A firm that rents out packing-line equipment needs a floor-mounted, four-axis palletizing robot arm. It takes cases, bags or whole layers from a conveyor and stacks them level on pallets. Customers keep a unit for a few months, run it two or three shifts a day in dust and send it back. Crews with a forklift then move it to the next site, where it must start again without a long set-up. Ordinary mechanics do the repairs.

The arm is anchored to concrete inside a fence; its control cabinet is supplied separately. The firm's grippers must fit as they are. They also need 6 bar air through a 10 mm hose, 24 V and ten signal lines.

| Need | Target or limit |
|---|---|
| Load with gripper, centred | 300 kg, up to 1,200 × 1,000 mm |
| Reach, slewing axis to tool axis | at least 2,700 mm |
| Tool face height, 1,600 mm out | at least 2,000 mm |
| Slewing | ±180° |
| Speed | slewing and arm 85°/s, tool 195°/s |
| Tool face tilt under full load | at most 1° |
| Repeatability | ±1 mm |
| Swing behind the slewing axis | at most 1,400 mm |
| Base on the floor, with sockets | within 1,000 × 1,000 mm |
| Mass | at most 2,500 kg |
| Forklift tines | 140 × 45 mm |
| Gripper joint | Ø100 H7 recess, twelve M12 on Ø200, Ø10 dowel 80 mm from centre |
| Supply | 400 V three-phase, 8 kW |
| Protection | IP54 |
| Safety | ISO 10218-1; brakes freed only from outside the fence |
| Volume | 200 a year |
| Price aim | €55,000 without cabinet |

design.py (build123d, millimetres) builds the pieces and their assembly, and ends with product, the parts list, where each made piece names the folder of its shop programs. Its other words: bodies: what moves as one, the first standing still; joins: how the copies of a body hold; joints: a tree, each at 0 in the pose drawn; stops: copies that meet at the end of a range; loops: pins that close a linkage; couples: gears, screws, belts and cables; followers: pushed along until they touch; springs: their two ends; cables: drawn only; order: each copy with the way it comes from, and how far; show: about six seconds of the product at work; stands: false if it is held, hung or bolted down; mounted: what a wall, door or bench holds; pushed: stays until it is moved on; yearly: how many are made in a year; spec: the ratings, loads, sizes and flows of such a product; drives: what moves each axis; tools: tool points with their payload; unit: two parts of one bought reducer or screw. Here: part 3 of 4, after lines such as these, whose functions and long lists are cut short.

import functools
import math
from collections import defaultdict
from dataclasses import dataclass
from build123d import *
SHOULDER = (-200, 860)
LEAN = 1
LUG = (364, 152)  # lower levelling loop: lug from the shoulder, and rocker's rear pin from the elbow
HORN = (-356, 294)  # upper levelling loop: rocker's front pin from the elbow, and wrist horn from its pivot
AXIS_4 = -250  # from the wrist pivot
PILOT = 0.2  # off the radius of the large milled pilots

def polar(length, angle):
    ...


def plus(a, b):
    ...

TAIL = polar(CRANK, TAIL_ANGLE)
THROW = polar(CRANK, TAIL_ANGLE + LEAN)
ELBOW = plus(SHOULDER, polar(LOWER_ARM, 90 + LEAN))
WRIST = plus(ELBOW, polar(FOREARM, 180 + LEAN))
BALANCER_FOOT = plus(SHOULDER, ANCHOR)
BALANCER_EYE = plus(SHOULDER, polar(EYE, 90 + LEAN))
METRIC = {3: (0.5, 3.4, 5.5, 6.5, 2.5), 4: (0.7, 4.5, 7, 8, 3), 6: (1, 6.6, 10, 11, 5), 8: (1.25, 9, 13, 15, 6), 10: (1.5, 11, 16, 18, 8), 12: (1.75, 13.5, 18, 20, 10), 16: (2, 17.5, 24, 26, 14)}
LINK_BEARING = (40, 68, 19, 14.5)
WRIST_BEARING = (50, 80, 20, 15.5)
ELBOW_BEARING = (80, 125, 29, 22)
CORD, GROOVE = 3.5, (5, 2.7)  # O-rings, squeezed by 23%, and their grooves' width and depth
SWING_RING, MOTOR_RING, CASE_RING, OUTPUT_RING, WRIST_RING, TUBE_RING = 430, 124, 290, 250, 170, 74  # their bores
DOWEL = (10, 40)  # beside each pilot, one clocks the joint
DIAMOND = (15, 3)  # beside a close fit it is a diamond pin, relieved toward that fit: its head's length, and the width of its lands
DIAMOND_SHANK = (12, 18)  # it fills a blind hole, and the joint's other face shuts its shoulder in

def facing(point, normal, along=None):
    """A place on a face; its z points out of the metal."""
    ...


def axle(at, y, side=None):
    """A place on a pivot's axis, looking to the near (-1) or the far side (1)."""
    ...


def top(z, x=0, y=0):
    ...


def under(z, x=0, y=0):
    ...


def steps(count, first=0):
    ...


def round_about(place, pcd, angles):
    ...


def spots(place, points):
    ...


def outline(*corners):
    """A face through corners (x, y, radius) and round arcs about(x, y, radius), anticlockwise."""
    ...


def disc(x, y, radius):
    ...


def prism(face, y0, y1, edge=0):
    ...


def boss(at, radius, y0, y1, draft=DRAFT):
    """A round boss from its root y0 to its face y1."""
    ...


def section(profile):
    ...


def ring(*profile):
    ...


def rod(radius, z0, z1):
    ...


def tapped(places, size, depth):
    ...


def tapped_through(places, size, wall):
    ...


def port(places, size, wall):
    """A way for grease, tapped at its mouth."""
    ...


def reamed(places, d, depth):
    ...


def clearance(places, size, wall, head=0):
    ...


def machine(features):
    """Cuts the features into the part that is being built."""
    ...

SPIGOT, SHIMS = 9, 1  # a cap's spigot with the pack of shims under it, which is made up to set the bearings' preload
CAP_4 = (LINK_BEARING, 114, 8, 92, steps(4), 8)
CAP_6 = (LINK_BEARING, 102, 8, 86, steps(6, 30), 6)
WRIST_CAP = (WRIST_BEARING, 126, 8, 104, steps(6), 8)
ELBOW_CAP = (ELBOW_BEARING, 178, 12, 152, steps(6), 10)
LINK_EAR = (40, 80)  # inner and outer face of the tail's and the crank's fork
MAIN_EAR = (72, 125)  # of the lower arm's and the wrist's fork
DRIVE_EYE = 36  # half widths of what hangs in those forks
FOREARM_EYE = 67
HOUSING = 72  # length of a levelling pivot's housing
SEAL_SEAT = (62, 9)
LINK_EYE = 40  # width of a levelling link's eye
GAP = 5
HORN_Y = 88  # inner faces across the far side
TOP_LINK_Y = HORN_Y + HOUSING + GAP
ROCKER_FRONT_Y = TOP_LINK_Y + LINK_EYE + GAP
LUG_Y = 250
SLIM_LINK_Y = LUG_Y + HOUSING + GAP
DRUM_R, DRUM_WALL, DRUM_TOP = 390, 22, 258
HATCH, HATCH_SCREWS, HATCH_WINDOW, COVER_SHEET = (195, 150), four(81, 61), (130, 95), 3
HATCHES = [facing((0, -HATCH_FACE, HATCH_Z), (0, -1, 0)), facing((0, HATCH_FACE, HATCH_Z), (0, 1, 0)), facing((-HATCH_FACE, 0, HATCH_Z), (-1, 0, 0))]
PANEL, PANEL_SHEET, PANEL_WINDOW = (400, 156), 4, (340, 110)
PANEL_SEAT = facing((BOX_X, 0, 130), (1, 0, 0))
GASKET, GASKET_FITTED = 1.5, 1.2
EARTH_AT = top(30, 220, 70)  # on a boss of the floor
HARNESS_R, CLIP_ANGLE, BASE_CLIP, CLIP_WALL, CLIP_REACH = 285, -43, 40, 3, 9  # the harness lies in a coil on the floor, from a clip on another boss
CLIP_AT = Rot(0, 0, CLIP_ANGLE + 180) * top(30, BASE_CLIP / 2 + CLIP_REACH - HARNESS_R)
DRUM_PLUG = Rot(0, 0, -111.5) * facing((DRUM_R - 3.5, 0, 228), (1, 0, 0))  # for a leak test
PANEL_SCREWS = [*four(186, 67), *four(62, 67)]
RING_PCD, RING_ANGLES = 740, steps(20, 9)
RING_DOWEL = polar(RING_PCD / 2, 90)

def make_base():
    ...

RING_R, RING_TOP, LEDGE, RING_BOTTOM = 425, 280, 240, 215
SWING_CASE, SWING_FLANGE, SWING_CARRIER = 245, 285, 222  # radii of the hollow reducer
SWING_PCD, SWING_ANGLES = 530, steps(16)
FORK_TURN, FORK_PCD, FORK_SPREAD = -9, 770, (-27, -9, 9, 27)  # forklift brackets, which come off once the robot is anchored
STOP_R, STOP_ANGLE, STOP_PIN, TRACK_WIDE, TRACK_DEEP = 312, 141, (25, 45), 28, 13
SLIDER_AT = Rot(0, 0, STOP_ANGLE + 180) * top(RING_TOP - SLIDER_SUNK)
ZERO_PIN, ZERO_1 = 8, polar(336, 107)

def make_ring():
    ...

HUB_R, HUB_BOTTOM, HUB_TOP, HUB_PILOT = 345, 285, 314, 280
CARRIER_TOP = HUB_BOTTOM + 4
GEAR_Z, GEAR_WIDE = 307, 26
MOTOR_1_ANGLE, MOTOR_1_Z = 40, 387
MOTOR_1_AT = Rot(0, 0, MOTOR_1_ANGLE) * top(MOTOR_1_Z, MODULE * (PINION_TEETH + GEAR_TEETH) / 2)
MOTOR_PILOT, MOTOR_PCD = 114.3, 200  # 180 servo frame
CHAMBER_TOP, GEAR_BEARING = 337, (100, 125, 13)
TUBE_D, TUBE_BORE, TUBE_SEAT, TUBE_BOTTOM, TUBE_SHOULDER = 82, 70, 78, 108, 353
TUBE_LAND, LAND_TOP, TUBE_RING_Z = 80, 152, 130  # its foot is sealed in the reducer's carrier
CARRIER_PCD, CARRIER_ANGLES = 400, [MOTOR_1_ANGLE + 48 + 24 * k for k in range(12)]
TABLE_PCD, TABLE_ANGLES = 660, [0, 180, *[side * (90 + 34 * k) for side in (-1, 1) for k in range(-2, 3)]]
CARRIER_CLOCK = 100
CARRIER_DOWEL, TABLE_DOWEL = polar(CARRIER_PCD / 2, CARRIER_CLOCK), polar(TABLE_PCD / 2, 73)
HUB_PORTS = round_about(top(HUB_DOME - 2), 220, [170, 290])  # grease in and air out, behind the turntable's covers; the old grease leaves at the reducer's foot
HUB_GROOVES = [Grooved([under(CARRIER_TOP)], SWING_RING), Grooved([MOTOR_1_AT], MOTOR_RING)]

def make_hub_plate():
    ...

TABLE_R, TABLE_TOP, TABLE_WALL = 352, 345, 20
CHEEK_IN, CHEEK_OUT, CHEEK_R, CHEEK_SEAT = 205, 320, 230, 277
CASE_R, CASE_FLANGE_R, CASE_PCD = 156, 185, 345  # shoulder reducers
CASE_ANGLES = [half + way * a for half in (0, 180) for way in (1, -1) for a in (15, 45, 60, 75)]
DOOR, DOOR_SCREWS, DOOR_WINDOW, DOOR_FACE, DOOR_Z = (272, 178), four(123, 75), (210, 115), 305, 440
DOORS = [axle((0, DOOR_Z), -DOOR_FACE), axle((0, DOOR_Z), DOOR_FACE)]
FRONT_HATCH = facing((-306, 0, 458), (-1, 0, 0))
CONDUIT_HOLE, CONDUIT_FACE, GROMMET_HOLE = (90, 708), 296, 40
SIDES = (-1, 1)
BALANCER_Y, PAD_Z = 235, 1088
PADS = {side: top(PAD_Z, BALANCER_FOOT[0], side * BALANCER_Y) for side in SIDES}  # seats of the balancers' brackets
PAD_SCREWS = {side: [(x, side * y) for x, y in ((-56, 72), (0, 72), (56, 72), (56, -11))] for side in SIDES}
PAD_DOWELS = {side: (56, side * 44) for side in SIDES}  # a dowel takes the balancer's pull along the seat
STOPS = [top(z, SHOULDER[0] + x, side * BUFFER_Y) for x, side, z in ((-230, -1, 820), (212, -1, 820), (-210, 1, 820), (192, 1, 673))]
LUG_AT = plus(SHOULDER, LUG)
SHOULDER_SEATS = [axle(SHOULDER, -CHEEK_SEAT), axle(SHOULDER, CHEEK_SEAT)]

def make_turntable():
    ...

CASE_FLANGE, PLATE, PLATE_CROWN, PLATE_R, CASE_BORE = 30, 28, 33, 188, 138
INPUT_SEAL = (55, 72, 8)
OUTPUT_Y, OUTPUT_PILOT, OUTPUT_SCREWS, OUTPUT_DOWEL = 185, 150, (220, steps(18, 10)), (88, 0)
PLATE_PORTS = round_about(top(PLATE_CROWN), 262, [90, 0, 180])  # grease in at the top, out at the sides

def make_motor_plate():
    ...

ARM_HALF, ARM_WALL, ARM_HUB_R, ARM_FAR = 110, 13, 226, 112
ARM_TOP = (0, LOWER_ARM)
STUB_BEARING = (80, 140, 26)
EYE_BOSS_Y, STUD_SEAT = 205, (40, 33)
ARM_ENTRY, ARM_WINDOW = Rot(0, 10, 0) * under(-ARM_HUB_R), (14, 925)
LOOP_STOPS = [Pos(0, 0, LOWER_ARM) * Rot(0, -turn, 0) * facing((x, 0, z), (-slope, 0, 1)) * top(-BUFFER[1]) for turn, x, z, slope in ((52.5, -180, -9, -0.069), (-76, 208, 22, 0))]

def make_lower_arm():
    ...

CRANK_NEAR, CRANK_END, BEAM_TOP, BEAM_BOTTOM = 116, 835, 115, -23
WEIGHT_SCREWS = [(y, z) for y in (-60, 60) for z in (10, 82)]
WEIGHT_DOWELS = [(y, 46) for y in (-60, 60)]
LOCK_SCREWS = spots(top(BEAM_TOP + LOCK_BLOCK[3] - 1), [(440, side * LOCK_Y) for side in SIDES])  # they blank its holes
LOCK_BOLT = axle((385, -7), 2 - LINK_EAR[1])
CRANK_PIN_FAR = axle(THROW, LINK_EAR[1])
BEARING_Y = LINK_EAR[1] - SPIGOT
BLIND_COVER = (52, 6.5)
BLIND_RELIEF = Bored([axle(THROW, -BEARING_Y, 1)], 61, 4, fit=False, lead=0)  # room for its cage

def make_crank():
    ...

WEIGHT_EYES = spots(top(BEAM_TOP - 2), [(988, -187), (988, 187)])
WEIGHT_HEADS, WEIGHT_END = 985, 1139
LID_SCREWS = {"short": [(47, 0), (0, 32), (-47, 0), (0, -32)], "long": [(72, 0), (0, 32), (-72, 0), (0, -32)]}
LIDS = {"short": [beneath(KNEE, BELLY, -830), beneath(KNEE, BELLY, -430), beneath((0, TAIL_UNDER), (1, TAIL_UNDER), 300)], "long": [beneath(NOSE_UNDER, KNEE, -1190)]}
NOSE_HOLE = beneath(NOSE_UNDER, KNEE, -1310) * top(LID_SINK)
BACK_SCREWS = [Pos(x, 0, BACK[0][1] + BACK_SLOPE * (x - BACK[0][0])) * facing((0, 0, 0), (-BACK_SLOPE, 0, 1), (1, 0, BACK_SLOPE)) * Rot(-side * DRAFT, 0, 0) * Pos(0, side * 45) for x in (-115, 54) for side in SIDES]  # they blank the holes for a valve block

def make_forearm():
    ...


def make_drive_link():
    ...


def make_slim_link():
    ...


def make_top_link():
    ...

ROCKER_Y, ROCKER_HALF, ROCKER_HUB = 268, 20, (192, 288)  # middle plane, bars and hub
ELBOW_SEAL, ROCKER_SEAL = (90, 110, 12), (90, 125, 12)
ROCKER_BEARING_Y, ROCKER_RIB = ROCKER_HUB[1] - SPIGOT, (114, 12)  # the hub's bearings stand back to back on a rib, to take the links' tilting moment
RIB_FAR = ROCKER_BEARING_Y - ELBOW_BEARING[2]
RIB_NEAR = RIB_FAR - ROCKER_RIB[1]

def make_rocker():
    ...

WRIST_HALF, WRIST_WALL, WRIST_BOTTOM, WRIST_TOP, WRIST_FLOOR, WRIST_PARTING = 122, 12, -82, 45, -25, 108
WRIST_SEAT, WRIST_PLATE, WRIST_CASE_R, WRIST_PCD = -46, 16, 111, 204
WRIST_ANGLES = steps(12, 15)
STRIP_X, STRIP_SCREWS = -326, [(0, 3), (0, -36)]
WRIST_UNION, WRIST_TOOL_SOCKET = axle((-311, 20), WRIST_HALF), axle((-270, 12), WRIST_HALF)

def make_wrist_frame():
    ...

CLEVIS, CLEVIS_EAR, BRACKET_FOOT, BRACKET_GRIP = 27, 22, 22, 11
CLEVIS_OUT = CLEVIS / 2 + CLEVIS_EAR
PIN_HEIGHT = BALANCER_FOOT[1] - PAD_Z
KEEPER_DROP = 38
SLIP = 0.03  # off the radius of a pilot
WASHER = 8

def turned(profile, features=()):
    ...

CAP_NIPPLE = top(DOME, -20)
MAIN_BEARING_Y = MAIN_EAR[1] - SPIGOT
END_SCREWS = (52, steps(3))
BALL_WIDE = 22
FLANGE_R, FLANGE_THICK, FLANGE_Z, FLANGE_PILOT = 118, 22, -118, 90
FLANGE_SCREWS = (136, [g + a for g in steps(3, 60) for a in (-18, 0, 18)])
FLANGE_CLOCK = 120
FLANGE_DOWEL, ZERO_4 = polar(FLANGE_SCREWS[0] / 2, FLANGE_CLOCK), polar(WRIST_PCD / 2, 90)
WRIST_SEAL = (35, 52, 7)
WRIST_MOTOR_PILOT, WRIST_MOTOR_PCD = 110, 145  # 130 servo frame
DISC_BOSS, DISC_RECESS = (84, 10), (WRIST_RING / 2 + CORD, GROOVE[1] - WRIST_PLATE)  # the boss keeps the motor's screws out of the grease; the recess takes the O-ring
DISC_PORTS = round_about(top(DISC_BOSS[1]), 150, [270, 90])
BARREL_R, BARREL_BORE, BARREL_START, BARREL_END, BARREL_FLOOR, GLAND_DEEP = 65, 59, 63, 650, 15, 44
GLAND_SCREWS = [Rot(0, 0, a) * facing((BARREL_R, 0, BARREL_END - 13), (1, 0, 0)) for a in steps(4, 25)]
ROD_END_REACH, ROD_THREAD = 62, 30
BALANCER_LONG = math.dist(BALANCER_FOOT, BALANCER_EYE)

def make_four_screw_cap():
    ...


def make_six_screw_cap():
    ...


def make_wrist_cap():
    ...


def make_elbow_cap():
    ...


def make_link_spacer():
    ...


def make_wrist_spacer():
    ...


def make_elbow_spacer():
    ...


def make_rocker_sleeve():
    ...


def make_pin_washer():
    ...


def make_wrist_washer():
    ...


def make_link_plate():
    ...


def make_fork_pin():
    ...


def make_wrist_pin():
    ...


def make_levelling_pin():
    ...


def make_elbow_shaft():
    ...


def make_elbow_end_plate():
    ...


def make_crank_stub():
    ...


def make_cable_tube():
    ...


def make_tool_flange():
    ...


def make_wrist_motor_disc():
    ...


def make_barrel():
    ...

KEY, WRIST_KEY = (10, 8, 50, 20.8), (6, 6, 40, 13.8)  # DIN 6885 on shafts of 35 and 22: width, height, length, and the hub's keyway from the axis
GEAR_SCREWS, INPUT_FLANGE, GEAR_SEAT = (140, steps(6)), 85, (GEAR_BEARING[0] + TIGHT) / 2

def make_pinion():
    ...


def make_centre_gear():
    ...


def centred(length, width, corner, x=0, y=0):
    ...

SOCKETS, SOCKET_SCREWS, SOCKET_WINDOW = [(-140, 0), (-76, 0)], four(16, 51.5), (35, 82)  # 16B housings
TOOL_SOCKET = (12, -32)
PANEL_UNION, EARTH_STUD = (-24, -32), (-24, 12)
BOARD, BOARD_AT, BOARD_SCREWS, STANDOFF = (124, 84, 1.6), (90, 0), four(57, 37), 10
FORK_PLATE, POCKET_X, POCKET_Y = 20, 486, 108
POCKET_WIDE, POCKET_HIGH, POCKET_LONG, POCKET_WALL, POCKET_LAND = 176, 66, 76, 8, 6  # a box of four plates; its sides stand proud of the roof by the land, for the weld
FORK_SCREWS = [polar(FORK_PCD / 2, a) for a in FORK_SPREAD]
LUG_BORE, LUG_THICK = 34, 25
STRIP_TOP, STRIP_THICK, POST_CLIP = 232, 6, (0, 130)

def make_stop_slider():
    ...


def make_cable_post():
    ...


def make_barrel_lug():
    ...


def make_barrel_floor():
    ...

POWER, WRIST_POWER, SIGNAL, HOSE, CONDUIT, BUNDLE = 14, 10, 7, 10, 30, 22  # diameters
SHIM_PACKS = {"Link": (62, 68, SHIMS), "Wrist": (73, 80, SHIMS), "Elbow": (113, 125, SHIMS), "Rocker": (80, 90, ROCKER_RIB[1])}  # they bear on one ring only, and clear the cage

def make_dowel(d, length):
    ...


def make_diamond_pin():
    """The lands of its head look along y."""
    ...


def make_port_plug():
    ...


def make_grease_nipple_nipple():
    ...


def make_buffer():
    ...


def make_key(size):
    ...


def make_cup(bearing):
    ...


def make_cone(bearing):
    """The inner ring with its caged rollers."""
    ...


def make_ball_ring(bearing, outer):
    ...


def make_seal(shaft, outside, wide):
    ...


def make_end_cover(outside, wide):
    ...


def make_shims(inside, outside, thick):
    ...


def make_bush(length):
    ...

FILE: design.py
def make_rod_end():
    with BuildPart() as end:
        add(prism(disc(0, 0, 33), -9.5, 9.5, 2))
        add(prism(outline((-26, -ROD_END_REACH, 3), (26, -ROD_END_REACH, 3), (32, -27, 3), (-32, -27, 3)), -17, 17, 2))
        Sphere(20.03, mode=Mode.SUBTRACT)
        add(rod(12, -ROD_END_REACH, ROD_THREAD + 2 - ROD_END_REACH), mode=Mode.SUBTRACT)
        add([boss((x, -50), 5, -16, -22, 0.1) for x in (-18, 18)])  # its clamp screws
    return end.part


def make_rod_end_ball():
    with BuildPart() as ball:
        Sphere(20)
        Box(40, 40, BALL_WIDE, mode=Mode.INTERSECT)
        Hole(15)
    return ball.part


def make_socket():
    with BuildPart() as socket:
        extrude(centred(43, 113, 4), 4)
        extrude(centred(43, 90, 5), 29)
        extrude(centred(SOCKET_WINDOW[0] - 1, SOCKET_WINDOW[1] - 2, 2), -18)
        add(Pos(0, 0, 20) * Solid.extrude(centred(34, 80, 3), (0, 0, 9)), mode=Mode.SUBTRACT)
        add(Pos(0, 0, 18) * Solid.extrude(centred(8, 122, 3, -24.5), (0, 0, 20)))  # locking lever
        with Locations(*SOCKET_SCREWS):
            Hole(2.25, 5)
    return socket.part


# ---------------------------------------------------------------- bought: servo motors; z = 0 is the flange, the shaft points to -z
@dataclass
class Servo:
    frame: int
    pilot: float
    pcd: int
    screw: int
    shaft: int
    reach: int
    flange: int
    stator: int  # where each section ends
    brake: int
    encoder: int
    rear: int  # width of the brake's housing
    cap: int  # and of the encoder's
    key: tuple

    def key_at(self):
        return Pos(self.key[3] - 0.3 - self.key[1], 0, 7 - self.reach + self.key[2] / 2)


MAIN_MOTOR = Servo(180, MOTOR_PILOT, MOTOR_PCD, 12, 35, 79, 18, 172, 236, 275, 128, 118, KEY)
WRIST_MOTOR = Servo(130, WRIST_MOTOR_PILOT, WRIST_MOTOR_PCD, 8, 22, 55, 12, 100, 132, 166, 110, 88, WRIST_KEY)
POWER_SOCKET, SIGNAL_SOCKET = facing((0, -92, 204), (0, -1, 0)), facing((0, -80, 256), (0, -1, 0))
# the wrist motor's sockets differ in size, so that its leads can't be swapped: M23 for power and brake, M20 for the encoder
WRIST_POWER_SOCKET, WRIST_SIGNAL_SOCKET = facing((-WRIST_MOTOR.rear / 2, 0, 116), (-1, 0, 0)), Rot(0, 0, -45) * facing((-WRIST_MOTOR.cap / 2, 0, 148), (-1, 0, 0))


def make_stator(m):
    with BuildPart() as stator:
        with BuildSketch():
            RectangleRounded(m.frame, m.frame, 12)
            Circle(m.pcd / 2 + m.screw + 4, mode=Mode.INTERSECT) if m is MAIN_MOTOR else Circle(83, mode=Mode.INTERSECT)
        extrude(amount=m.flange)
        with BuildSketch(Plane.XY.offset(m.flange)):
            RegularPolygon(m.frame / 2 - 4, 8, major_radius=False, rotation=22.5)
        extrude(amount=m.stator - m.flange)
        chamfer(stator.faces().sort_by(Axis.Z)[-1].edges(), 5)
        add(rod(m.pilot / 2, -4, 0))
        add([rod(m.shaft / 2 + 2.53, -4, m.stator), rod(0.28 * m.frame, m.flange + 8, m.stator - 14)], mode=Mode.SUBTRACT)
        machine([clearance(round_about(top(m.flange), m.pcd, steps(4, 45)), m.screw, m.flange)])
    return stator.part


def make_rotor(m):
    shaft, journal, magnets = m.shaft / 2, m.shaft / 2 + 2.5, 0.28 * m.frame - 0.8
    lining, code = (m.stator + m.brake) / 2, m.brake + 12
    with BuildPart() as rotor:
        revolve(section([(0, -m.reach), (shaft, -m.reach, 1), (shaft, -4), (journal, -4), (journal, m.flange + 14), (magnets, m.flange + 14), (magnets, m.stator - 20), (journal, m.stator - 20), (journal, lining - 4),
                         (m.rear / 2 - 10, lining - 4), (m.rear / 2 - 10, lining + 4), (6, lining + 4), (6, code), (26, code), (26, code + 2), (0, code + 2)]), Axis.Z)
        add(m.key_at() * make_key(m.key), mode=Mode.SUBTRACT)
        machine([tapped([under(-m.reach)], m.screw, 28)])
    return rotor.part


def make_brake(m):
    lining = (m.stator + m.brake) / 2
    with BuildPart() as brake:
        with BuildSketch(Plane.XY.offset(m.stator)):
            Rectangle(m.rear, m.rear)
            Rectangle(*[m.pcd - 3 * m.screw] * 2, rotation=45, mode=Mode.INTERSECT)
        extrude(amount=m.brake - m.stator)
        add([rod(m.shaft / 2 + 3, m.stator, lining), rod(m.rear / 2 - 8, lining - 4.3, lining + 4.3), rod(7, lining, m.brake)], mode=Mode.SUBTRACT)
        if m is MAIN_MOTOR:
            add([POWER_SOCKET * Pos(0, 0, -30) * Solid.extrude(centred(52, 52, 5), (0, 0, 30)), POWER_SOCKET * rod(18, 0, 14)])
        else:
            add(WRIST_POWER_SOCKET * rod(11.5, 0, 10))
    return brake.part


def make_encoder(m):
    with BuildPart() as encoder:
        with BuildSketch(Plane.XY.offset(m.brake)):
            RegularPolygon(m.cap / 2, 8, major_radius=False, rotation=22.5)
        extrude(amount=m.encoder - m.brake)
        chamfer(encoder.faces().sort_by(Axis.Z)[-1].edges(), 4)
        add(rod(32, m.brake, m.brake + 15), mode=Mode.SUBTRACT)
        if m is MAIN_MOTOR:
            add([SIGNAL_SOCKET * Pos(0, 0, -24) * Solid.extrude(centred(46, 28, 3), (0, 0, 24)), SIGNAL_SOCKET * rod(10, 0, 10), rod(12, m.encoder, m.encoder + 1.5)])
            with Locations(top(m.encoder)), PolarLocations(32, 8, 22.5):
                Box(42, 3, 2)  # ribs
        else:
            add(WRIST_SIGNAL_SOCKET * rod(10, 0, 10))
    return encoder.part


POWER_OUTLET = facing((72, 0, 70), (1, 0, 0))
PLUG_LONG = 38


def make_power_plug():
    with BuildPart() as plug:
        revolve(section([(18, 0), (23, 0, 1), (23, 20, 1), (19, 20), (19, 90, 6), (0, 90), (0, 15), (18, 15)]), Axis.Z)
        add(POWER_OUTLET * ring((0, -72), (17, -72), (17, -46), (22, -46, 1), (22, -18, 1), (19, -18), (19, 0, 2), (0, 0)))
    return plug.part


def make_straight_plug(d):
    r = d / 2
    return turned([(r, 0), (r + 3, 0, 1), (r + 3, 16, 1), (r, 16), (r, PLUG_LONG - 8), (r - 3, PLUG_LONG), (0, PLUG_LONG), (0, 11), (r, 11)])


# ---------------------------------------------------------------- bought: two-stage cycloidal reducers with their own main bearings
SWING_RATIO, SHOULDER_RATIO, WRIST_RATIO = 37.34, 192, 101  # with the case held
INPUT_TOP = GEAR_Z + 3
CARRIER_TAPS = tapped(round_about(top(CARRIER_TOP), CARRIER_PCD, CARRIER_ANGLES), 16, 34)
INPUT_TAPS = tapped_through(round_about(top(INPUT_TOP), *GEAR_SCREWS), 8, 16)
FLANGE_TAPS = tapped(round_about(under(FLANGE_Z), *FLANGE_SCREWS), 10, 22)
OUTPUT_GRIP = 76
WRIST_CASE_TOP, WRIST_CASE_FLANGE = WRIST_SEAT - WRIST_PLATE, 14
INPUT_END, WRIST_INPUT_END = -101, -64

SWING_DRAIN, WRIST_DRAIN = port([facing((3 - SWING_CASE, 0, 120), (-1, 0, 0))], 8, 21), port([facing((95, 0, -91), (1, 0, 0))], 8, 17)  # the first lies behind the base's front hatch


def bearing_rows(radius, rows, wide, play=0):
    """The ridges by which a carrier runs in its case, going up."""
    return [p for z in rows for p in ((radius + play, z - wide - play), (radius + wide + play, z), (radius + play, z + wide + play))]


def make_swing_case():
    bore = SWING_CARRIER + 0.05
    return turned([(bore, 112), (SWING_CASE - 3, 112, 2), (SWING_CASE - 3, RING_BOTTOM - 5), (SWING_CASE - PILOT / 2, RING_BOTTOM), (SWING_CASE - PILOT / 2, LEDGE), (SWING_FLANGE, LEDGE), (SWING_FLANGE, LEDGE + 25, 1), (SWING_CASE, LEDGE + 25), (SWING_CASE, 280, 1), (bore, 280),
                   *bearing_rows(SWING_CARRIER, (140, 250), 12, 0.05)[::-1]], [clearance(round_about(top(LEDGE + 25), SWING_PCD, SWING_ANGLES), 12, 25), SWING_DRAIN])


def make_swing_carrier():
    r, bore = SWING_CARRIER - SLIP, TUBE_LAND / 2 + 0.1
    return turned([(bore, 112, 1), (r, 112), *bearing_rows(r, (140, 250), 12), (r, CARRIER_TOP, 1), (62.05, CARRIER_TOP), (62.05, 149), (bore, 149, 2)], [CARRIER_TAPS, reamed([top(CARRIER_TOP, *CARRIER_DOWEL)], *DIAMOND_SHANK)])


def make_swing_input():
    return turned([(43, 150), (62, 150), (62, INPUT_TOP - 16), (INPUT_FLANGE, INPUT_TOP - 16), (INPUT_FLANGE, INPUT_TOP, 0.5), (43, INPUT_TOP)], [INPUT_TAPS])


def make_shoulder_case():
    end = CHEEK_IN - 5 - CHEEK_SEAT
    return turned([(CASE_BORE, end), (CASE_R - 2, end, 2), (CASE_R - 2, -22), (CASE_R - SLIP, -20), (CASE_R - SLIP, 0), (CASE_FLANGE_R, 0), (CASE_FLANGE_R, CASE_FLANGE, 1), (CASE_BORE, CASE_FLANGE), *bearing_rows(CASE_BORE - 0.05, (-58, 6), 9, 0.05)[::-1]],
                  [clearance(round_about(top(CASE_FLANGE), CASE_PCD, CASE_ANGLES), 12, CASE_FLANGE), reamed(round_about(top(CASE_FLANGE), CASE_PCD, steps(2)), *DIAMOND_SHANK)])


def make_shoulder_carrier():
    r, face, pilot = CASE_BORE - 0.05, OUTPUT_Y - CHEEK_SEAT, OUTPUT_PILOT / 2 - SLIP
    return turned([(0, face - 4), (pilot, face - 4, 1), (pilot, face), (r, face, 1), *bearing_rows(r, (-58, 6), 9), (r, 22), (28, 22), (28, -62), (0, -62)],
                  [clearance(round_about(top(22), *OUTPUT_SCREWS), 16, 22 - face, 22 - face - OUTPUT_GRIP), reamed([under(face, *OUTPUT_DOWEL)], *DIAMOND_SHANK)])


def make_input_gear(m, track, end):
    with BuildPart() as gear:
        hole, floor = METRIC[m.screw][1] / 2, -m.reach - 1
        revolve(section([(hole, end), (track / 2, end, 1), (track / 2, -4), (m.shaft / 2, -4), (m.shaft / 2, floor), (hole, floor)]), Axis.Z)
        with Locations((0, 0, -4)):
            Box(m.key[3], m.key[0], m.reach - 7, align=(Align.MIN, Align.CENTER, Align.MAX), mode=Mode.SUBTRACT)
    return gear.part


def make_wrist_case():
    low = WRIST_CASE_TOP - WRIST_CASE_FLANGE
    return turned([(81, FLANGE_Z + 3), (89, FLANGE_Z + 3), (89, -100), (95, -100, 2), (95, low), (WRIST_CASE_R - SLIP, low), (WRIST_CASE_R - SLIP, WRIST_CASE_TOP, 1), (81, WRIST_CASE_TOP), *bearing_rows(80.95, (-104, -74), 4, 0.05)[::-1]],
                  [clearance(round_about(under(low), WRIST_PCD, WRIST_ANGLES), 8, WRIST_CASE_FLANGE), reamed([under(low, *ZERO_4)], ZERO_PIN, 10), WRIST_DRAIN])


def make_wrist_carrier():
    pilot = FLANGE_PILOT / 2 - SLIP
    return turned([(0, FLANGE_Z - 3), (pilot, FLANGE_Z - 3, 0.5), (pilot, FLANGE_Z), (80.95, FLANGE_Z), *bearing_rows(80.95, (-104, -74), 4), (80.95, WRIST_CASE_TOP - 4), (18, WRIST_CASE_TOP - 4), (18, FLANGE_Z + 2), (0, FLANGE_Z + 2)], [FLANGE_TAPS, reamed([under(FLANGE_Z, *FLANGE_DOWEL)], *DIAMOND_SHANK)])


# ---------------------------------------------------------------- where everything goes, and in what order
PLACES, BODIES, JOINS = defaultdict(list), defaultdict(list), []
UP, DOWN, NEAR, FAR = (0, 0, 1), (0, 0, -1), (0, -1, 0), (0, 1, 0)


def pivot(at, lean=0, y=0):
    return Pos(at[0], y, at[1]) * Rot(0, -lean, 0)


ARM_AT, CRANK_AT, FOREARM_AT, WRIST_AT = pivot(SHOULDER, LEAN), pivot(SHOULDER), pivot(ELBOW, LEAN), pivot(WRIST)
CRANK_PIN, TAIL_PIN = plus(SHOULDER, THROW), plus(ELBOW, THROW)
ROCKER_FRONT, ROCKER_REAR, WRIST_HORN = plus(ELBOW, HORN), plus(ELBOW, LUG), plus(WRIST, HORN)
BALANCER_TILT = -math.degrees(math.asin((BALANCER_EYE[0] - BALANCER_FOOT[0]) / BALANCER_LONG))
BALANCERS = {name: (side, pivot(BALANCER_FOOT, BALANCER_TILT, side * BALANCER_Y)) for name, side in (("near", -1), ("far", 1))}
AXIS_4_AT = WRIST_AT * Pos(AXIS_4, 0, 0)
DISC_AT = AXIS_4_AT * top(WRIST_SEAT)
MOTOR_4_AT = DISC_AT * top(DISC_BOSS[1])
SHOULDER_MOTORS = [axle(SHOULDER, -(CHEEK_SEAT + CASE_FLANGE + PLATE_CROWN)), axle(SHOULDER, CHEEK_SEAT + CASE_FLANGE + PLATE_CROWN) * Rot(0, 0, 180)]
MOTOR_1, PLUG_HEADINGS = MOTOR_1_AT * Rot(0, 0, -90), (-90, 0, 180)  # the first motor's plugs look at the cable tube
PANEL_AT = PANEL_SEAT * top(GASKET_FITTED)
PANEL_FACE = PANEL_AT * top(PANEL_SHEET)
TERMINALS = [EARTH_AT, *[PANEL_AT * under(-k, *EARTH_STUD) * Rot(0, 0, a) for k, a in enumerate((135, 225))]]
BOARD_PLACE = PANEL_AT * under(-STANDOFF, *BOARD_AT)
POST_AT = WRIST_AT * axle((STRIP_X, 0), -WRIST_HALF)
POST_CLIP_AT = POST_AT * under(0, *POST_CLIP) * Rot(0, 0, 180)


def out_of(place, way=1):
    return tuple(round(way * v, 6) for v in Plane(place).z_dir)


def lay(piece, place, body, *joined, by="press"):
    """Places a copy on a body, joined to the copies named."""
    PLACES[piece].append(place)
    name = f"{piece}-{len(PLACES[piece])}"
    BODIES[body].append(name)
    JOINS.extend([name, other, by] for other in joined)
    return name


def put(names, way=None, travel=400):
    return [{"put": [names] if isinstance(names, str) else names, **({"from": way, "travel": travel} if way else {})}]


def bring(piece, place, body, *joined, way=1, travel=400, by="press"):
    return put(lay(piece, place, body, *joined, by=by), out_of(place, way), travel)


def group(name, inner, way, travel):
    return [{"group": name, "steps": inner}, *put("@" + name, way, travel)]


def screws(d, length, places, body, sunk=False):
    """All go in with thread locker, which also seals those that end in a grease room; class 12.9 on reducers, 10.9 elsewhere."""
    return put([lay(f"{'Sunk screw' if sunk else 'Screw'} M{d}x{length}", p, body) for p in places], out_of(places[0]), length + 10)


def cover(piece, place, points, body, length=12):
    return bring(piece, place, body, travel=100) + screws(6, length, spots(place * top(COVER_SHEET), points), body)


def gasket(piece, seat):
    return bring(piece, seat * top((GASKET_FITTED - GASKET) / 2), "base", travel=30)


def o_ring(bore, face, body, travel=30):
    return bring(f"O-ring {bore}", face * top(-GROOVE[1] / 2), body, travel=travel)


def grease_ports(places, body):
    return bring("Grease nipple", places[0], body, travel=20) + [step for p in places[1:] for step in bring("Port plug", p, body, travel=20)]


def bulkhead(piece, place, wall, body):
    return bring(piece, place, body, travel=40) + bring("Union nut", place * under(-wall), body, travel=40)


def dowel(place, deep, body, copy):
    """It is pressed this deep into a copy's hole."""
    return bring("Dowel", place * top(-deep), body, copy, travel=deep + 10)


def diamond_pin(place, body, copy):
    """Its shank is pressed into a copy's hole; the place's x lies along the joint's radius."""
    return bring("Diamond pin", place, body, copy, travel=DIAMOND[0] + 10)


def clip(d, place, length, body):
    return bring(f"Cable clip {d}", place, body, travel=20) + screws(6, length, [place * top(2)], body)


def roller_bearing(size, place, housing, shaft, way=-1, travel=250):
    """place: the outer ring's back, looking into the bearing. Both rings slide on, and are shut in endwise."""
    return put([lay(f"{size} bearing cup", place, housing), lay(f"{size} bearing cone", place, shaft)], out_of(place, way), travel)


def cap_on(piece, cap, place, body, size=None, travel=60):
    """size: of the bearing that it sets, through a pack of shims."""
    shims = bring(f"{size} shims", place * top(-SPIGOT), body, travel=travel) if size else []
    return shims + bring(piece, place, body, travel=travel) + screws(cap[5], {6: 20, 8: 20, 10: 30}[cap[5]], round_about(place * top(cap[2]), cap[3], cap[4]), body)


def washer_on(piece, place, body, length=30):
    return bring(piece, place, body, travel=60) + screws(12, length, [place * top(WASHER)], body, True)


def coming(piece):
    """The name of the next copy of a piece."""
    return f"{piece}-{len(PLACES[piece]) + 1}"


def ear_fittings(size, at, ear, eye, side, fork, shaft, way):
    """Seal, spacer and bearing in one ear of a fork, in the order in which they go in from its outer face. fork: (body, copy)."""
    back = at * axle((0, 0), side * (ear[1] - SPIGOT), -side)
    spacer = put(lay(f"{size} spacer", at * axle((0, 0), side * eye), shaft), way, 250)
    seal = put(lay(f"{size} seal", at * axle((0, 0), side * (ear[0] + 2)), *fork), way, 250)
    return [seal, spacer, roller_bearing(size, back, fork[0], shaft, -1 if way[1] == side else 1)]


def fork_pivot(size, at, ear, eye, fork, shaft):
    return [step for side in SIDES for part in ear_fittings(size, at, ear, eye, side, fork, shaft, (0, side, 0)) for step in part]


def levelling_pivot(at, y, side, cap_piece, cap, housing, link):
    """A pin on two bearings in a housing (body, copy) whose cap lies at y."""
    mouth = axle(at, y, side)
    return [*bring("Collar seal", mouth * top(1 - HOUSING - 0.5), *housing, way=-1, travel=60),
            *roller_bearing("Link", mouth * top(SEAL_SEAT[1] - HOUSING), housing[0], link, 1, 120),
            *bring("Levelling pin", mouth * top(-HOUSING - GAP), link, way=-1, travel=100),
            *bring("Link spacer", mouth * top(SEAL_SEAT[1] + LINK_BEARING[2] - HOUSING), link, travel=80),
            *roller_bearing("Link", mouth * under(-SPIGOT), housing[0], link, travel=120),
            *washer_on("Pin washer", mouth * top(-SPIGOT), link),
            *cap_on(cap_piece, cap, mouth, housing[0], "Link")]


def servo(m, place, frame, rotor, heading=0):
    """A motor with its key, and a main motor's plugs; heading turns the power plug."""
    size = "Main" if m is MAIN_MOTOR else "Wrist"
    parts = [lay(f"{size} motor {part}", place, rotor if part == "rotor" else frame) for part in ("stator", "rotor", "brake", "encoder")]
    order = put(parts) + put(lay(f"{size} key", place * m.key_at(), rotor, parts[1]), out_of(place * Rot(0, 90, 0)), 20)
    if m is MAIN_MOTOR:
        order += bring("Power plug", place * POWER_SOCKET * Rot(0, 0, heading), frame, travel=30) + bring("Signal plug", place * SIGNAL_SOCKET, frame, travel=30)
    return order


def motor_screws(m, length, place, body):
    return screws(m.screw, length, round_about(place * top(m.flange), m.pcd, steps(4, 45)), body)


def forklift_pocket(at, plate):
    """Floor, sides and roof, joined by MAG fillet welds."""
    floor = lay("Pocket plate", at, "base", plate, by="weld")
    walls = [lay("Pocket side", at * facing((side * (POCKET_WIDE / 2 - POCKET_WALL), 0, (POCKET_HIGH + POCKET_LAND) / 2), (side, 0, 0)), "base", *held, by="weld") for side, held in ((-1, (floor, plate)), (1, (floor,)))]
    return put(floor, UP, 40) + put(walls, UP, 40) + bring("Pocket plate", at * top(POCKET_HIGH - POCKET_WALL), "base", *walls, travel=40, by="weld")


def build_axis_1():
    order = put(lay("Base", Pos(), "base")) + bring("Ring terminal", TERMINALS[0], "base", travel=20) + screws(6, 12, [TERMINALS[0] * top(1)], "base")
    order += clip(BASE_CLIP, CLIP_AT, 12, "base") + bring("Port plug", DRUM_PLUG, "base", travel=20) + dowel(top(DRUM_TOP, *RING_DOWEL), 20, "base", "Base-1")
    order += put(lay("Ring", Pos(), "base"), UP, 100) + bring("Stop slider", SLIDER_AT, "slider", travel=40) + screws(12, 30, round_about(top(RING_TOP - 13), RING_PCD, RING_ANGLES), "base")
    reducer = put([lay("Swing reducer case", Pos(), "base"), lay("Swing reducer carrier", Pos(), "turntable"), lay("Swing reducer input", Pos(), "centre gear")])
    reducer += bring("Port plug", SWING_DRAIN.places[0], "base", travel=20) + diamond_pin(top(CARRIER_TOP, *CARRIER_DOWEL) * Rot(0, 0, CARRIER_CLOCK), "turntable", "Swing reducer carrier-1")
    order += group("swing reducer", reducer, UP, 200)
    order += screws(12, 45, round_about(top(LEDGE + 25), SWING_PCD, SWING_ANGLES), "base")
    gear = top(GEAR_Z)
    order += bring("Centre gear", gear, "centre gear", travel=60) + screws(8, 25, round_about(gear * top(GEAR_WIDE - 9), *GEAR_SCREWS), "centre gear")
    seat = top(CHAMBER_TOP + 1)
    order += put([lay("Gear bearing inner ring", seat, "centre gear", "Centre gear-1"), lay("Gear bearing outer ring", seat, "turntable")], UP, 40)
    hub = put(lay("Hub plate", Pos(), "turntable")) + put(lay("Cable tube", Pos(), "turntable", "Hub plate-1"), DOWN, 120) + grease_ports(HUB_PORTS, "turntable")
    hub += [step for groove in HUB_GROOVES for step in o_ring(groove.bore, groove.places[0], "turntable")]
    hub += [{"put": [lay(f"O-ring {TUBE_RING}", top(TUBE_RING_Z), "turntable", "Cable tube-1")], "in_place": "opened"}]  # stretched into its groove
    hub += bring("Tube liner", top(TUBE_BOTTOM), "turntable", "Cable tube-1", way=-1, travel=30)
    hub += bring("Stop pin", top(HUB_TOP - 0.5 - STOP_PIN[1], *polar(STOP_R, STOP_ANGLE)), "turntable", "Hub plate-1", travel=60) + dowel(top(HUB_TOP, *TABLE_DOWEL), 20, "turntable", "Hub plate-1")
    order += group("hub", hub, UP, 300) + bring("Harness grommet", top(MOTOR_1_Z), "turntable", "Cable tube-1", travel=30)
    order += screws(16, 55, round_about(top(HUB_TOP), CARRIER_PCD, CARRIER_ANGLES), "turntable")
    inner = servo(MAIN_MOTOR, MOTOR_1, "turntable", "rotor 1", PLUG_HEADINGS[0])
    pinion = MOTOR_1 * top(GEAR_Z - MOTOR_1_Z)
    inner += bring("Pinion", pinion, "rotor 1", way=-1, travel=90) + washer_on("Pin washer", pinion * Rot(180, 0, 0), "rotor 1")
    order += group("motor 1", inner, UP, 120) + motor_screws(MAIN_MOTOR, 35, MOTOR_1_AT, "turntable")
    for side in (0, 180):
        at, plate = Rot(0, 0, FORK_TURN + side) * top(RING_TOP), coming("Forklift plate")
        bracket = put(lay("Forklift plate", at, "base")) + [step for y in (-POCKET_Y, POCKET_Y) for step in forklift_pocket(at * top(FORK_PLATE, POCKET_X, y), plate)]
        order += group(f"forklift bracket {side}", bracket, UP, 40) + screws(16, 40, spots(at * top(FORK_PLATE), FORK_SCREWS), "base")
    order += put(lay("Turntable", Pos(), "turntable"), UP, 400)
    for p, a in zip(round_about(top(TABLE_TOP), TABLE_PCD, TABLE_ANGLES), TABLE_ANGLES):
        order += [{"put": [lay("Washer M16", p, "turntable")], "path": [(0, 0, 2), (*polar(60, a), 0)]}, {"put": [lay("Screw M16x60", p * top(3), "turntable")], "path": [(0, 0, 100), (*polar(400, a), 0)]}]
    return order


def build_shoulder():
    seat = axle(SHOULDER, ARM_FAR - STUB_BEARING[2])
    crank = put(lay("Crank", CRANK_AT, "crank")) + bring("Crank stub", axle(SHOULDER, CRANK_NEAR, -1), "crank", "Crank-1", travel=100)
    arms = put(lay("Lower arm", ARM_AT, "lower arm")) + put([lay("Stub bearing outer ring", seat, "lower arm"), lay("Stub bearing inner ring", seat, "crank", "Crank stub-1")], FAR, 40)
    arms += bring("Lead grommet", ARM_AT * ARM_ENTRY, "lower arm", "Lower arm-1", travel=30)
    arms += [step for stop in LOOP_STOPS for step in bring("Buffer", ARM_AT * stop, "lower arm", travel=40)]
    order = put([lay("Buffer", stop, "turntable") for stop in STOPS], UP, 40) + group("arms", arms + group("crank", crank, FAR, 260), UP, 600)
    for axis, body, seat, motor, turn in ((2, "lower arm", SHOULDER_SEATS[0], SHOULDER_MOTORS[0], LEAN), (3, "crank", SHOULDER_SEATS[1], SHOULDER_MOTORS[1], 0)):
        output, plate, rotor = seat * Rot(0, 0, turn), seat * top(CASE_FLANGE) * Rot(0, 0, 180 * (axis - 2)), f"rotor {axis}"
        order += o_ring(OUTPUT_RING, seat * top(OUTPUT_Y - CHEEK_SEAT), body, 160)
        case, carrier = lay("Shoulder reducer case", seat, "turntable"), lay("Shoulder reducer carrier", output, body)
        pins = [step for a in steps(2) for step in diamond_pin(seat * Rot(0, 0, a) * top(CASE_FLANGE, CASE_PCD / 2), "turntable", case)]
        pins += diamond_pin(output * under(OUTPUT_Y - CHEEK_SEAT, *OUTPUT_DOWEL), body, carrier)
        order += group(f"reducer {axis}", put([case, carrier]) + pins, out_of(seat), 160)
        order += screws(16, 100, round_about(output * top(OUTPUT_Y - CHEEK_SEAT + OUTPUT_GRIP), *OUTPUT_SCREWS), body)
        name = coming("Motor plate")
        order += group(f"plate {axis}", put(lay("Motor plate", plate, "turntable")) + o_ring(CASE_RING, plate * under(0), "turntable"), out_of(seat), 60)
        order += screws(12, 70, round_about(plate * top(PLATE - 13), CASE_PCD, CASE_ANGLES), "turntable")
        order += grease_ports([plate * p for p in PLATE_PORTS], "turntable")
        order += bring("Input seal", plate * under(PLATE_CROWN - 10), "turntable", name, way=-1, travel=40)
        inner = servo(MAIN_MOTOR, motor, "turntable", rotor, PLUG_HEADINGS[axis - 1])
        inner += bring("Shoulder input gear", motor, rotor, way=-1, travel=110) + screws(12, 45, [motor * under(INPUT_END)], rotor)
        order += group(f"motor {axis}", inner, out_of(seat), 130) + motor_screws(MAIN_MOTOR, 35, motor, "turntable")
    return order


def build_elbow():
    order = put(lay("Forearm", FOREARM_AT, "forearm"), UP, 250) + bring("Lead grommet", FOREARM_AT * NOSE_HOLE, "forearm", "Forearm-1", travel=30)
    order += [step for p in BACK_SCREWS for step in screws(6, 12, [FOREARM_AT * p], "forearm")]
    order += fork_pivot("Elbow", FOREARM_AT, MAIN_EAR, FOREARM_EYE, ("lower arm", "Lower arm-1"), "forearm")
    order += bring("Elbow shaft", FOREARM_AT * Pos(0, -MAIN_BEARING_Y, 0) * Rot(90, 0, 0), "forearm", travel=420) + bring("Rocker sleeve", axle(ELBOW, MAIN_BEARING_Y), "forearm", travel=200)
    near, far = (ARM_AT * axle(ARM_TOP, side * MAIN_EAR[1]) for side in SIDES)
    order += cap_on("Elbow cap", ELBOW_CAP, near, "lower arm", "Elbow") + bring("Sleeve seal", near * under(ELBOW_CAP[2] - 1), "lower arm", "Elbow cap-1", way=-1, travel=40)
    order += bring("Elbow grommet", near * top(ELBOW_CAP[2]), "forearm", "Elbow shaft-1", travel=100)
    return order + cap_on("Elbow cap", ELBOW_CAP, far, "lower arm", "Elbow", 200) + bring("Sleeve seal", far * under(ELBOW_CAP[2] - 1), "lower arm", "Elbow cap-2", way=-1, travel=200)


def build_rocker():
    rocker, mouth = ("rocker", "Rocker-1"), axle(ELBOW, ROCKER_HUB[1])
    bench = put(lay("Rocker", pivot(ELBOW), "rocker")) + roller_bearing("Elbow", axle(ELBOW, RIB_NEAR, -1), "rocker", "forearm", 1) + bring("Rocker seal", axle(ELBOW, ROCKER_HUB[0] + 2), *rocker, way=-1, travel=40)
    bench += levelling_pivot(ROCKER_FRONT, ROCKER_FRONT_Y + HOUSING, 1, "Six screw cap", CAP_6, rocker, "top link") + levelling_pivot(ROCKER_REAR, LUG_Y, -1, "Four screw cap", CAP_4, rocker, "slim link")
    bench += put(lay("Top link", pivot(ROCKER_FRONT, LEAN, TOP_LINK_Y + LINK_EYE / 2), "top link"), NEAR, 60) + washer_on("Link plate", axle(ROCKER_FRONT, TOP_LINK_Y, -1), "top link")
    order = group("rocker", bench, FAR, 150) + bring("Rocker shims", axle(ELBOW, RIB_NEAR), "forearm", travel=60) + roller_bearing("Elbow", axle(ELBOW, RIB_FAR), "rocker", "forearm", 1)
    end = FOREARM_AT * axle((0, 0), ROCKER_BEARING_Y)
    order += bring("Elbow end plate", end, "forearm", travel=40) + screws(8, 20, round_about(end * top(WASHER), *END_SCREWS), "forearm", True)
    return order + cap_on("Elbow cap", ELBOW_CAP, mouth, "rocker") + bring("End cover", mouth * top(ELBOW_CAP[2]), "rocker", "Elbow cap-3", travel=30)


def build_drive_link():
    at, fork, link = pivot(CRANK_PIN), ("crank", "Crank-1"), "drive link"
    seal, spacer, bearing = ear_fittings("Link", at, LINK_EAR, DRIVE_EYE, -1, fork, link, FAR)  # the near ear is blind
    order = bearing + seal + spacer + put(lay("Drive link", pivot(CRANK_PIN, LEAN), link), (1, 0, 0.1), 700)
    order += [step for part in ear_fittings("Link", at, LINK_EAR, DRIVE_EYE, 1, fork, link, FAR) for step in part]
    order += bring("Fork pin", axle(CRANK_PIN, BEARING_Y), link, travel=170) + washer_on("Pin washer", axle(CRANK_PIN, -BEARING_Y), link) + cap_on("Four screw cap", CAP_4, CRANK_AT * CRANK_PIN_FAR, "crank", "Link")
    order += bring("Pin cover", axle(CRANK_PIN, -BEARING_Y - BLIND_RELIEF.depth - BLIND_COVER[1]), *fork, travel=30)
    at = FOREARM_AT * pivot(TAIL)
    order += fork_pivot("Link", at, LINK_EAR, DRIVE_EYE, ("forearm", "Forearm-1"), link)
    order += bring("Fork pin", axle(TAIL_PIN, BEARING_Y), link, travel=170) + washer_on("Pin washer", axle(TAIL_PIN, -BEARING_Y), link)
    return order + [step for side in SIDES for step in cap_on("Four screw cap", CAP_4, at * axle((0, 0), side * LINK_EAR[1]), "forearm", "Link")]


def build_wrist():
    frame = ("wrist", "Wrist frame-1")
    drive = put(lay("Wrist motor disc", DISC_AT, "wrist")) + bring("Wrist input seal", MOTOR_4_AT * under(-7), "wrist", "Wrist motor disc-1", travel=30)
    drive += grease_ports([DISC_AT * p for p in DISC_PORTS], "wrist") + o_ring(WRIST_RING, DISC_AT * under(-WRIST_PLATE), "wrist")
    motor = servo(WRIST_MOTOR, MOTOR_4_AT, "wrist", "rotor 4") + bring("Wrist input gear", MOTOR_4_AT, "rotor 4", way=-1, travel=70) + screws(8, 25, [MOTOR_4_AT * under(WRIST_INPUT_END)], "rotor 4")
    drive += group("motor 4", motor, UP, 80) + motor_screws(WRIST_MOTOR, 25, MOTOR_4_AT, "wrist")
    bench = put(lay("Wrist frame", WRIST_AT, "wrist")) + bulkhead("Air union", WRIST_AT * WRIST_UNION, WRIST_WALL, "wrist") + bulkhead("Tool socket", WRIST_AT * WRIST_TOOL_SOCKET, WRIST_WALL, "wrist")
    bench += levelling_pivot(WRIST_HORN, HORN_Y, -1, "Six screw cap", CAP_6, frame, "top link") + group("wrist drive", drive, DOWN, 280)
    reducer = put([lay("Wrist reducer case", AXIS_4_AT, "wrist"), lay("Wrist reducer carrier", AXIS_4_AT, "flange")])
    bench += group("wrist reducer", reducer + diamond_pin(AXIS_4_AT * under(FLANGE_Z, *FLANGE_DOWEL) * Rot(0, 0, -FLANGE_CLOCK), "flange", "Wrist reducer carrier-1"), DOWN, 80)
    bench += screws(8, 45, round_about(AXIS_4_AT * under(WRIST_CASE_TOP - WRIST_CASE_FLANGE), WRIST_PCD, WRIST_ANGLES), "wrist")
    bench += screws(8, 12, [AXIS_4_AT * WRIST_DRAIN.places[0]], "wrist")
    bench += bring("Tool flange", AXIS_4_AT * top(FLANGE_Z), "flange", way=-1, travel=40) + screws(10, 25, round_about(AXIS_4_AT * under(FLANGE_Z - FLANGE_THICK + 11), *FLANGE_SCREWS), "flange")
    bench += bring("Wrist power plug", MOTOR_4_AT * WRIST_POWER_SOCKET, "wrist", travel=30) + bring("Signal plug", MOTOR_4_AT * WRIST_SIGNAL_SOCKET, "wrist", travel=30)
    bench += bring("Cable post", POST_AT, "wrist", travel=30) + screws(6, 16, spots(POST_AT * top(STRIP_THICK), STRIP_SCREWS), "wrist") + clip(BUNDLE, POST_CLIP_AT, 8, "wrist")
    order = group("wrist", bench, (-1, 0, 0), 200) + fork_pivot("Wrist", WRIST_AT, MAIN_EAR, FOREARM_EYE, frame, "forearm")
    order += bring("Wrist pin", axle(WRIST, MAIN_BEARING_Y), "forearm", travel=260) + washer_on("Wrist washer", axle(WRIST, -MAIN_BEARING_Y), "forearm")
    for cap in (axle(WRIST, side * MAIN_EAR[1]) for side in SIDES):
        order += cap_on("Wrist cap", WRIST_CAP, cap, "wrist", "Wrist") + grease_ports([cap * CAP_NIPPLE], "wrist")
    return order


def build_links():
    order = washer_on("Link plate", axle(WRIST_HORN, TOP_LINK_Y + LINK_EYE), "top link") + levelling_pivot(LUG_AT, LUG_Y, -1, "Four screw cap", CAP_4, ("turntable", "Turntable-1"), "slim link")
    order += put(lay("Slim link", pivot(LUG_AT, LEAN, SLIM_LINK_Y + LINK_EYE / 2), "slim link"), FAR, 60)
    return order + [step for at in (LUG_AT, ROCKER_REAR) for step in washer_on("Link plate", axle(at, SLIM_LINK_Y + LINK_EYE), "slim link")]


def build_balancer(name):
    """It is fitted with the lower arm upright and the cartridge empty, and is filled with nitrogen in place."""
    (side, at), barrel, piston_rod = BALANCERS[name], f"{name} barrel", f"{name} rod"
    foot, along, back = PADS[side] * top(PIN_HEIGHT), out_of(at), out_of(at, -1)
    keeper, lug_face = foot * facing((0, side * CLEVIS_OUT, 0), (0, side, 0), (-side, 0, 0)), at * axle((0, 0), LUG_THICK / 2, -1)
    tube, floor, lug = map(coming, ("Barrel", "Barrel floor", "Barrel lug"))
    unit = put(lay("Barrel", at, barrel)) + bring("Barrel floor", at * top(BARREL_START), barrel, tube, way=-1, travel=30, by="weld")  # MAG fillet welds
    unit += put(lay("Barrel lug", lug_face, barrel, floor, by="weld"), back, 30) + bring("Lug bush", lug_face, barrel, lug, travel=80)
    unit += put([lay("Gas spring case", at, barrel), lay("Gas spring rod", at, piston_rod)], along, 620) + put(lay("Barrel gland", at, barrel), along, 100)
    unit += [step for p in GLAND_SCREWS for step in screws(8, 20, [at * p], barrel)]
    unit += put([lay("Rod end", at * top(BALANCER_LONG), piston_rod), lay("Rod end ball", axle(BALANCER_EYE, side * BALANCER_Y), "lower arm")], along, 40)
    unit += put(lay("Balancer bracket" if side < 0 else "Far balancer bracket", foot, "turntable"), DOWN, 100) + bring("Clevis pin", keeper, "turntable", travel=90)
    unit += bring("Keeper", keeper, "turntable", travel=30) + screws(10, 20, [keeper * top(6)], "turntable") + screws(10, 16, [keeper * top(6, 0, -KEEPER_DROP)], "turntable")
    order = bring("Eye stud", axle(BALANCER_EYE, side * EYE_BOSS_Y), "lower arm", travel=80) + group(f"{name} balancer", unit, (0, side, 0), 160)
    order += bring("Dowel", PADS[side] * top(-DOWEL[1] / 2, *PAD_DOWELS[side]), "turntable", "Turntable-1", travel=DOWEL[1] + 10)
    order += put([lay("Screw M10x30", p, "turntable") for p in spots(PADS[side] * top(BRACKET_GRIP), PAD_SCREWS[side])], UP, 46)
    return order + washer_on("Pin washer", axle(BALANCER_EYE, side * (BALANCER_Y + BALL_WIDE / 2)), "lower arm", 100)

def build_rest():
    near, far = spots(CRANK_AT * facing((CRANK_END, 0, 0), (1, 0, 0)), WEIGHT_DOWELS)
    order = dowel(near, 22, "crank", "Crank-1") + diamond_pin(far, "crank", "Crank-1")
    order += put(lay("Counterweight", CRANK_AT, "crank"), (1, 0, 0), 100) + screws(16, 180, spots(CRANK_AT * facing((WEIGHT_HEADS, 0, 0), (1, 0, 0)), WEIGHT_SCREWS), "crank")
    order += put([lay("Eye bolt", CRANK_AT * p, "crank") for p in WEIGHT_EYES], UP, 40) + screws(12, 30, [CRANK_AT * p for p in LOCK_SCREWS], "crank") + screws(16, 20, [CRANK_AT * LOCK_BOLT], "crank")
    order += [step for side in SIDES for step in bring("Conduit grommet", axle(CONDUIT_HOLE, side * CONDUIT_FACE), "turntable", "Turntable-1", travel=30)]
    for kind in LIDS:
        order += [step for p in LIDS[kind] for step in cover(f"{kind.title()} lid", FOREARM_AT * p, LID_SCREWS[kind], "forearm")]
    for p in DOORS:  # behind the heads of the flange's screws
        order += [{"put": [lay("Turntable cover", p, "turntable")], "path": [out_of(p, 6), (0, 0, 25), out_of(p, 100)]}] + screws(6, 12, spots(p * top(COVER_SHEET), DOOR_SCREWS), "turntable")
    order += cover("Hatch", FRONT_HATCH, HATCH_SCREWS, "turntable")
    order += [step for p in HATCHES for step in gasket("Hatch gasket", p) + cover("Hatch", p * top(GASKET_FITTED), HATCH_SCREWS, "base", 16)]
    panel = put(lay("Connector panel", PANEL_AT, "base")) + bulkhead("Air union", PANEL_FACE * Pos(*PANEL_UNION), PANEL_SHEET, "base") + screws(6, 16, [PANEL_FACE * Pos(*EARTH_STUD)], "base")
    panel += [step for p in TERMINALS[1:] for step in bring("Ring terminal", p, "base", travel=20)] + bring("Earth nut", TERMINALS[-1] * top(1), "base", travel=20)
    for place in spots(PANEL_FACE, SOCKETS):
        panel += bring("Base socket", place, "base", travel=40) + screws(4, 8, spots(place * top(4), SOCKET_SCREWS), "base")
    panel += bulkhead("Tool socket", PANEL_FACE * Pos(*TOOL_SOCKET), PANEL_SHEET, "base")
    panel += put([lay("Standoff", p, "base") for p in spots(BOARD_PLACE * top(-STANDOFF), BOARD_SCREWS)], (-1, 0, 0), 20) + bring("Brake board", BOARD_PLACE, "base", travel=20) + screws(3, 6, spots(BOARD_PLACE * top(BOARD[2]), BOARD_SCREWS), "base")
    return order + gasket("Panel gasket", PANEL_SEAT) + group("panel", panel, (1, 0, 0), 80) + screws(6, 16, spots(PANEL_FACE, PANEL_SCREWS), "base")


def build():
    return build_axis_1() + build_shoulder() + build_elbow() + build_drive_link() + build_wrist() + build_rocker() + build_links() + build_balancer("near") + build_balancer("far") + build_rest()


ORDER = build()


def copies(piece, shape):
    return [place * shape for place in PLACES[piece]]


if __name__ == "__main__":
    assembly = Compound(children=[
        *copies("Base", make_base()),  # Base
        *copies("Ring", make_ring()),  # Ring
        *copies("Swing reducer case", make_swing_case()),  # Swing reducer case
        *copies("Swing reducer carrier", make_swing_carrier()),  # Swing reducer carrier
        *copies("Swing reducer input", make_swing_input()),  # Swing reducer input
        *copies("Centre gear", make_centre_gear()),  # Centre gear
        *copies("Gear bearing inner ring", make_ball_ring(GEAR_BEARING, False)),  # Gear bearing inner ring
        *copies("Gear bearing outer ring", make_ball_ring(GEAR_BEARING, True)),  # Gear bearing outer ring
        *copies("Hub plate", make_hub_plate()),  # Hub plate
        *copies("Cable tube", make_cable_tube()),  # Cable tube
        *copies("Main motor stator", make_stator(MAIN_MOTOR)),  # Main motor stator
        *copies("Main motor rotor", make_rotor(MAIN_MOTOR)),  # Main motor rotor
        *copies("Main motor brake", make_brake(MAIN_MOTOR)),  # Main motor brake
        *copies("Main motor encoder", make_encoder(MAIN_MOTOR)),  # Main motor encoder
        *copies("Power plug", make_power_plug()),  # Power plug
        *copies("Signal plug", make_straight_plug(20)),  # Signal plug
        *copies("Wrist power plug", make_straight_plug(23)),  # Wrist power plug
        *copies("Main key", make_key(KEY)),  # Main key
        *copies("Wrist key", make_key(WRIST_KEY)),  # Wrist key
        *copies("Pinion", make_pinion()),  # Pinion
        *copies("Pin washer", make_pin_washer()),  # Pin washer
        *copies("Turntable", make_turntable()),  # Turntable
        *copies("Crank", make_crank()),  # Crank
        *copies("Crank stub", make_crank_stub()),  # Crank stub
        *copies("Lower arm", make_lower_arm()),  # Lower arm
        *copies("Stub bearing outer ring", make_ball_ring(STUB_BEARING, True)),  # Stub bearing outer ring
        *copies("Stub bearing inner ring", make_ball_ring(STUB_BEARING, False)),  # Stub bearing inner ring
        *copies("Buffer", make_buffer()),  # Buffer
        *copies("Shoulder reducer case", make_shoulder_case()),  # Shoulder reducer case
        *copies("Shoulder reducer carrier", make_shoulder_carrier()),  # Shoulder reducer carrier
        *copies("Motor plate", make_motor_plate()),  # Motor plate
        *copies("Dowel", make_dowel(*DOWEL)),  # Dowel
        *copies("Diamond pin", make_diamond_pin()),  # Diamond pin
        *copies("Stop pin", make_dowel(*STOP_PIN)),  # Stop pin
        *copies("Stop slider", make_stop_slider()),  # Stop slider
        *copies("Grease nipple", make_grease_nipple_nipple()),  # Grease nipple
        *copies("Port plug", make_port_plug()),  # Port plug
        *copies("Input seal", make_seal(*INPUT_SEAL)),  # Input seal
        *copies("Shoulder input gear", make_input_gear(MAIN_MOTOR, INPUT_SEAL[0], INPUT_END)),  # Shoulder input gear
        *copies("Forearm", make_forearm()),  # Forearm
        *copies("Elbow shaft", make_elbow_shaft()),  # Elbow shaft
        *copies("Elbow spacer", make_elbow_spacer()),  # Elbow spacer
        *copies("Elbow seal", make_seal(100, 125, 12)),  # Elbow seal
        *copies("Elbow bearing cup", make_cup(ELBOW_BEARING)),  # Elbow bearing cup
        *copies("Elbow bearing cone", make_cone(ELBOW_BEARING)),  # Elbow bearing cone
        *copies("Rocker sleeve", make_rocker_sleeve()),  # Rocker sleeve
        *copies("Elbow cap", make_elbow_cap()),  # Elbow cap
        *copies("Rocker seal", make_seal(*ROCKER_SEAL)),  # Rocker seal
        *copies("Link shims", make_shims(*SHIM_PACKS["Link"])),  # Link shims
        *copies("Wrist shims", make_shims(*SHIM_PACKS["Wrist"])),  # Wrist shims
        *copies("Elbow shims", make_shims(*SHIM_PACKS["Elbow"])),  # Elbow shims
        *copies("Rocker shims", make_shims(*SHIM_PACKS["Rocker"])),  # Rocker shims
        *copies("Sleeve seal", make_seal(*ELBOW_SEAL)),  # Sleeve seal
        *copies("Link spacer", make_link_spacer()),  # Link spacer
        *copies("Link seal", make_seal(50, 68, 8)),  # Link seal
        *copies("Link bearing cup", make_cup(LINK_BEARING)),  # Link bearing cup
        *copies("Link bearing cone", make_cone(LINK_BEARING)),  # Link bearing cone
        *copies("Drive link", make_drive_link()),  # Drive link
        *copies("Fork pin", make_fork_pin()),  # Fork pin
        *copies("Four screw cap", make_four_screw_cap()),  # Four screw cap
        *copies("Wrist motor disc", make_wrist_motor_disc()),  # Wrist motor disc
        *copies("Wrist input seal", make_seal(*WRIST_SEAL)),  # Wrist input seal
        *copies("Wrist motor stator", make_stator(WRIST_MOTOR)),  # Wrist motor stator
        *copies("Wrist motor rotor", make_rotor(WRIST_MOTOR)),  # Wrist motor rotor
        *copies("Wrist motor brake", make_brake(WRIST_MOTOR)),  # Wrist motor brake
        *copies("Wrist motor encoder", make_encoder(WRIST_MOTOR)),  # Wrist motor encoder
        *copies("Wrist input gear", make_input_gear(WRIST_MOTOR, WRIST_SEAL[0], WRIST_INPUT_END)),  # Wrist input gear
        *copies("Wrist frame", make_wrist_frame()),  # Wrist frame
        *copies("Levelling pin", make_levelling_pin()),  # Levelling pin
        *copies("Collar seal", make_seal(48, SEAL_SEAT[0], 8)),  # Collar seal
        *copies("Six screw cap", make_six_screw_cap()),  # Six screw cap
        *copies("Wrist reducer case", make_wrist_case()),  # Wrist reducer case
        *copies("Wrist reducer carrier", make_wrist_carrier()),  # Wrist reducer carrier
        *copies("Tool flange", make_tool_flange()),  # Tool flange
        *copies("Cable post", make_cable_post()),  # Cable post
        *copies("Wrist pin", make_wrist_pin()),  # Wrist pin
        *copies("Wrist spacer", make_wrist_spacer()),  # Wrist spacer
        *copies("Wrist seal", make_seal(60, 80, 8)),  # Wrist seal
        *copies("Wrist bearing cup", make_cup(WRIST_BEARING)),  # Wrist bearing cup
        *copies("Wrist bearing cone", make_cone(WRIST_BEARING)),  # Wrist bearing cone
        *copies("Wrist washer", make_wrist_washer()),  # Wrist washer
        *copies("Wrist cap", make_wrist_cap()),  # Wrist cap
        *copies("Rocker", make_rocker()),  # Rocker
        *copies("Top link", make_top_link()),  # Top link
        *copies("Link plate", make_link_plate()),  # Link plate
        *copies("Elbow end plate", make_elbow_end_plate()),  # Elbow end plate
        *copies("End cover", make_end_cover(*ELBOW_SEAL[1:])),  # End cover
        *copies("Pin cover", make_end_cover(*BLIND_COVER)),  # Pin cover
        *copies("Slim link", make_slim_link()),  # Slim link
        *copies("Barrel", make_barrel()),  # Barrel
        *copies("Barrel floor", make_barrel_floor()),  # Barrel floor
        *copies("Barrel lug", make_barrel_lug()),  # Barrel lug
        *copies("Lug bush", make_bush(LUG_THICK)),  # Lug bush
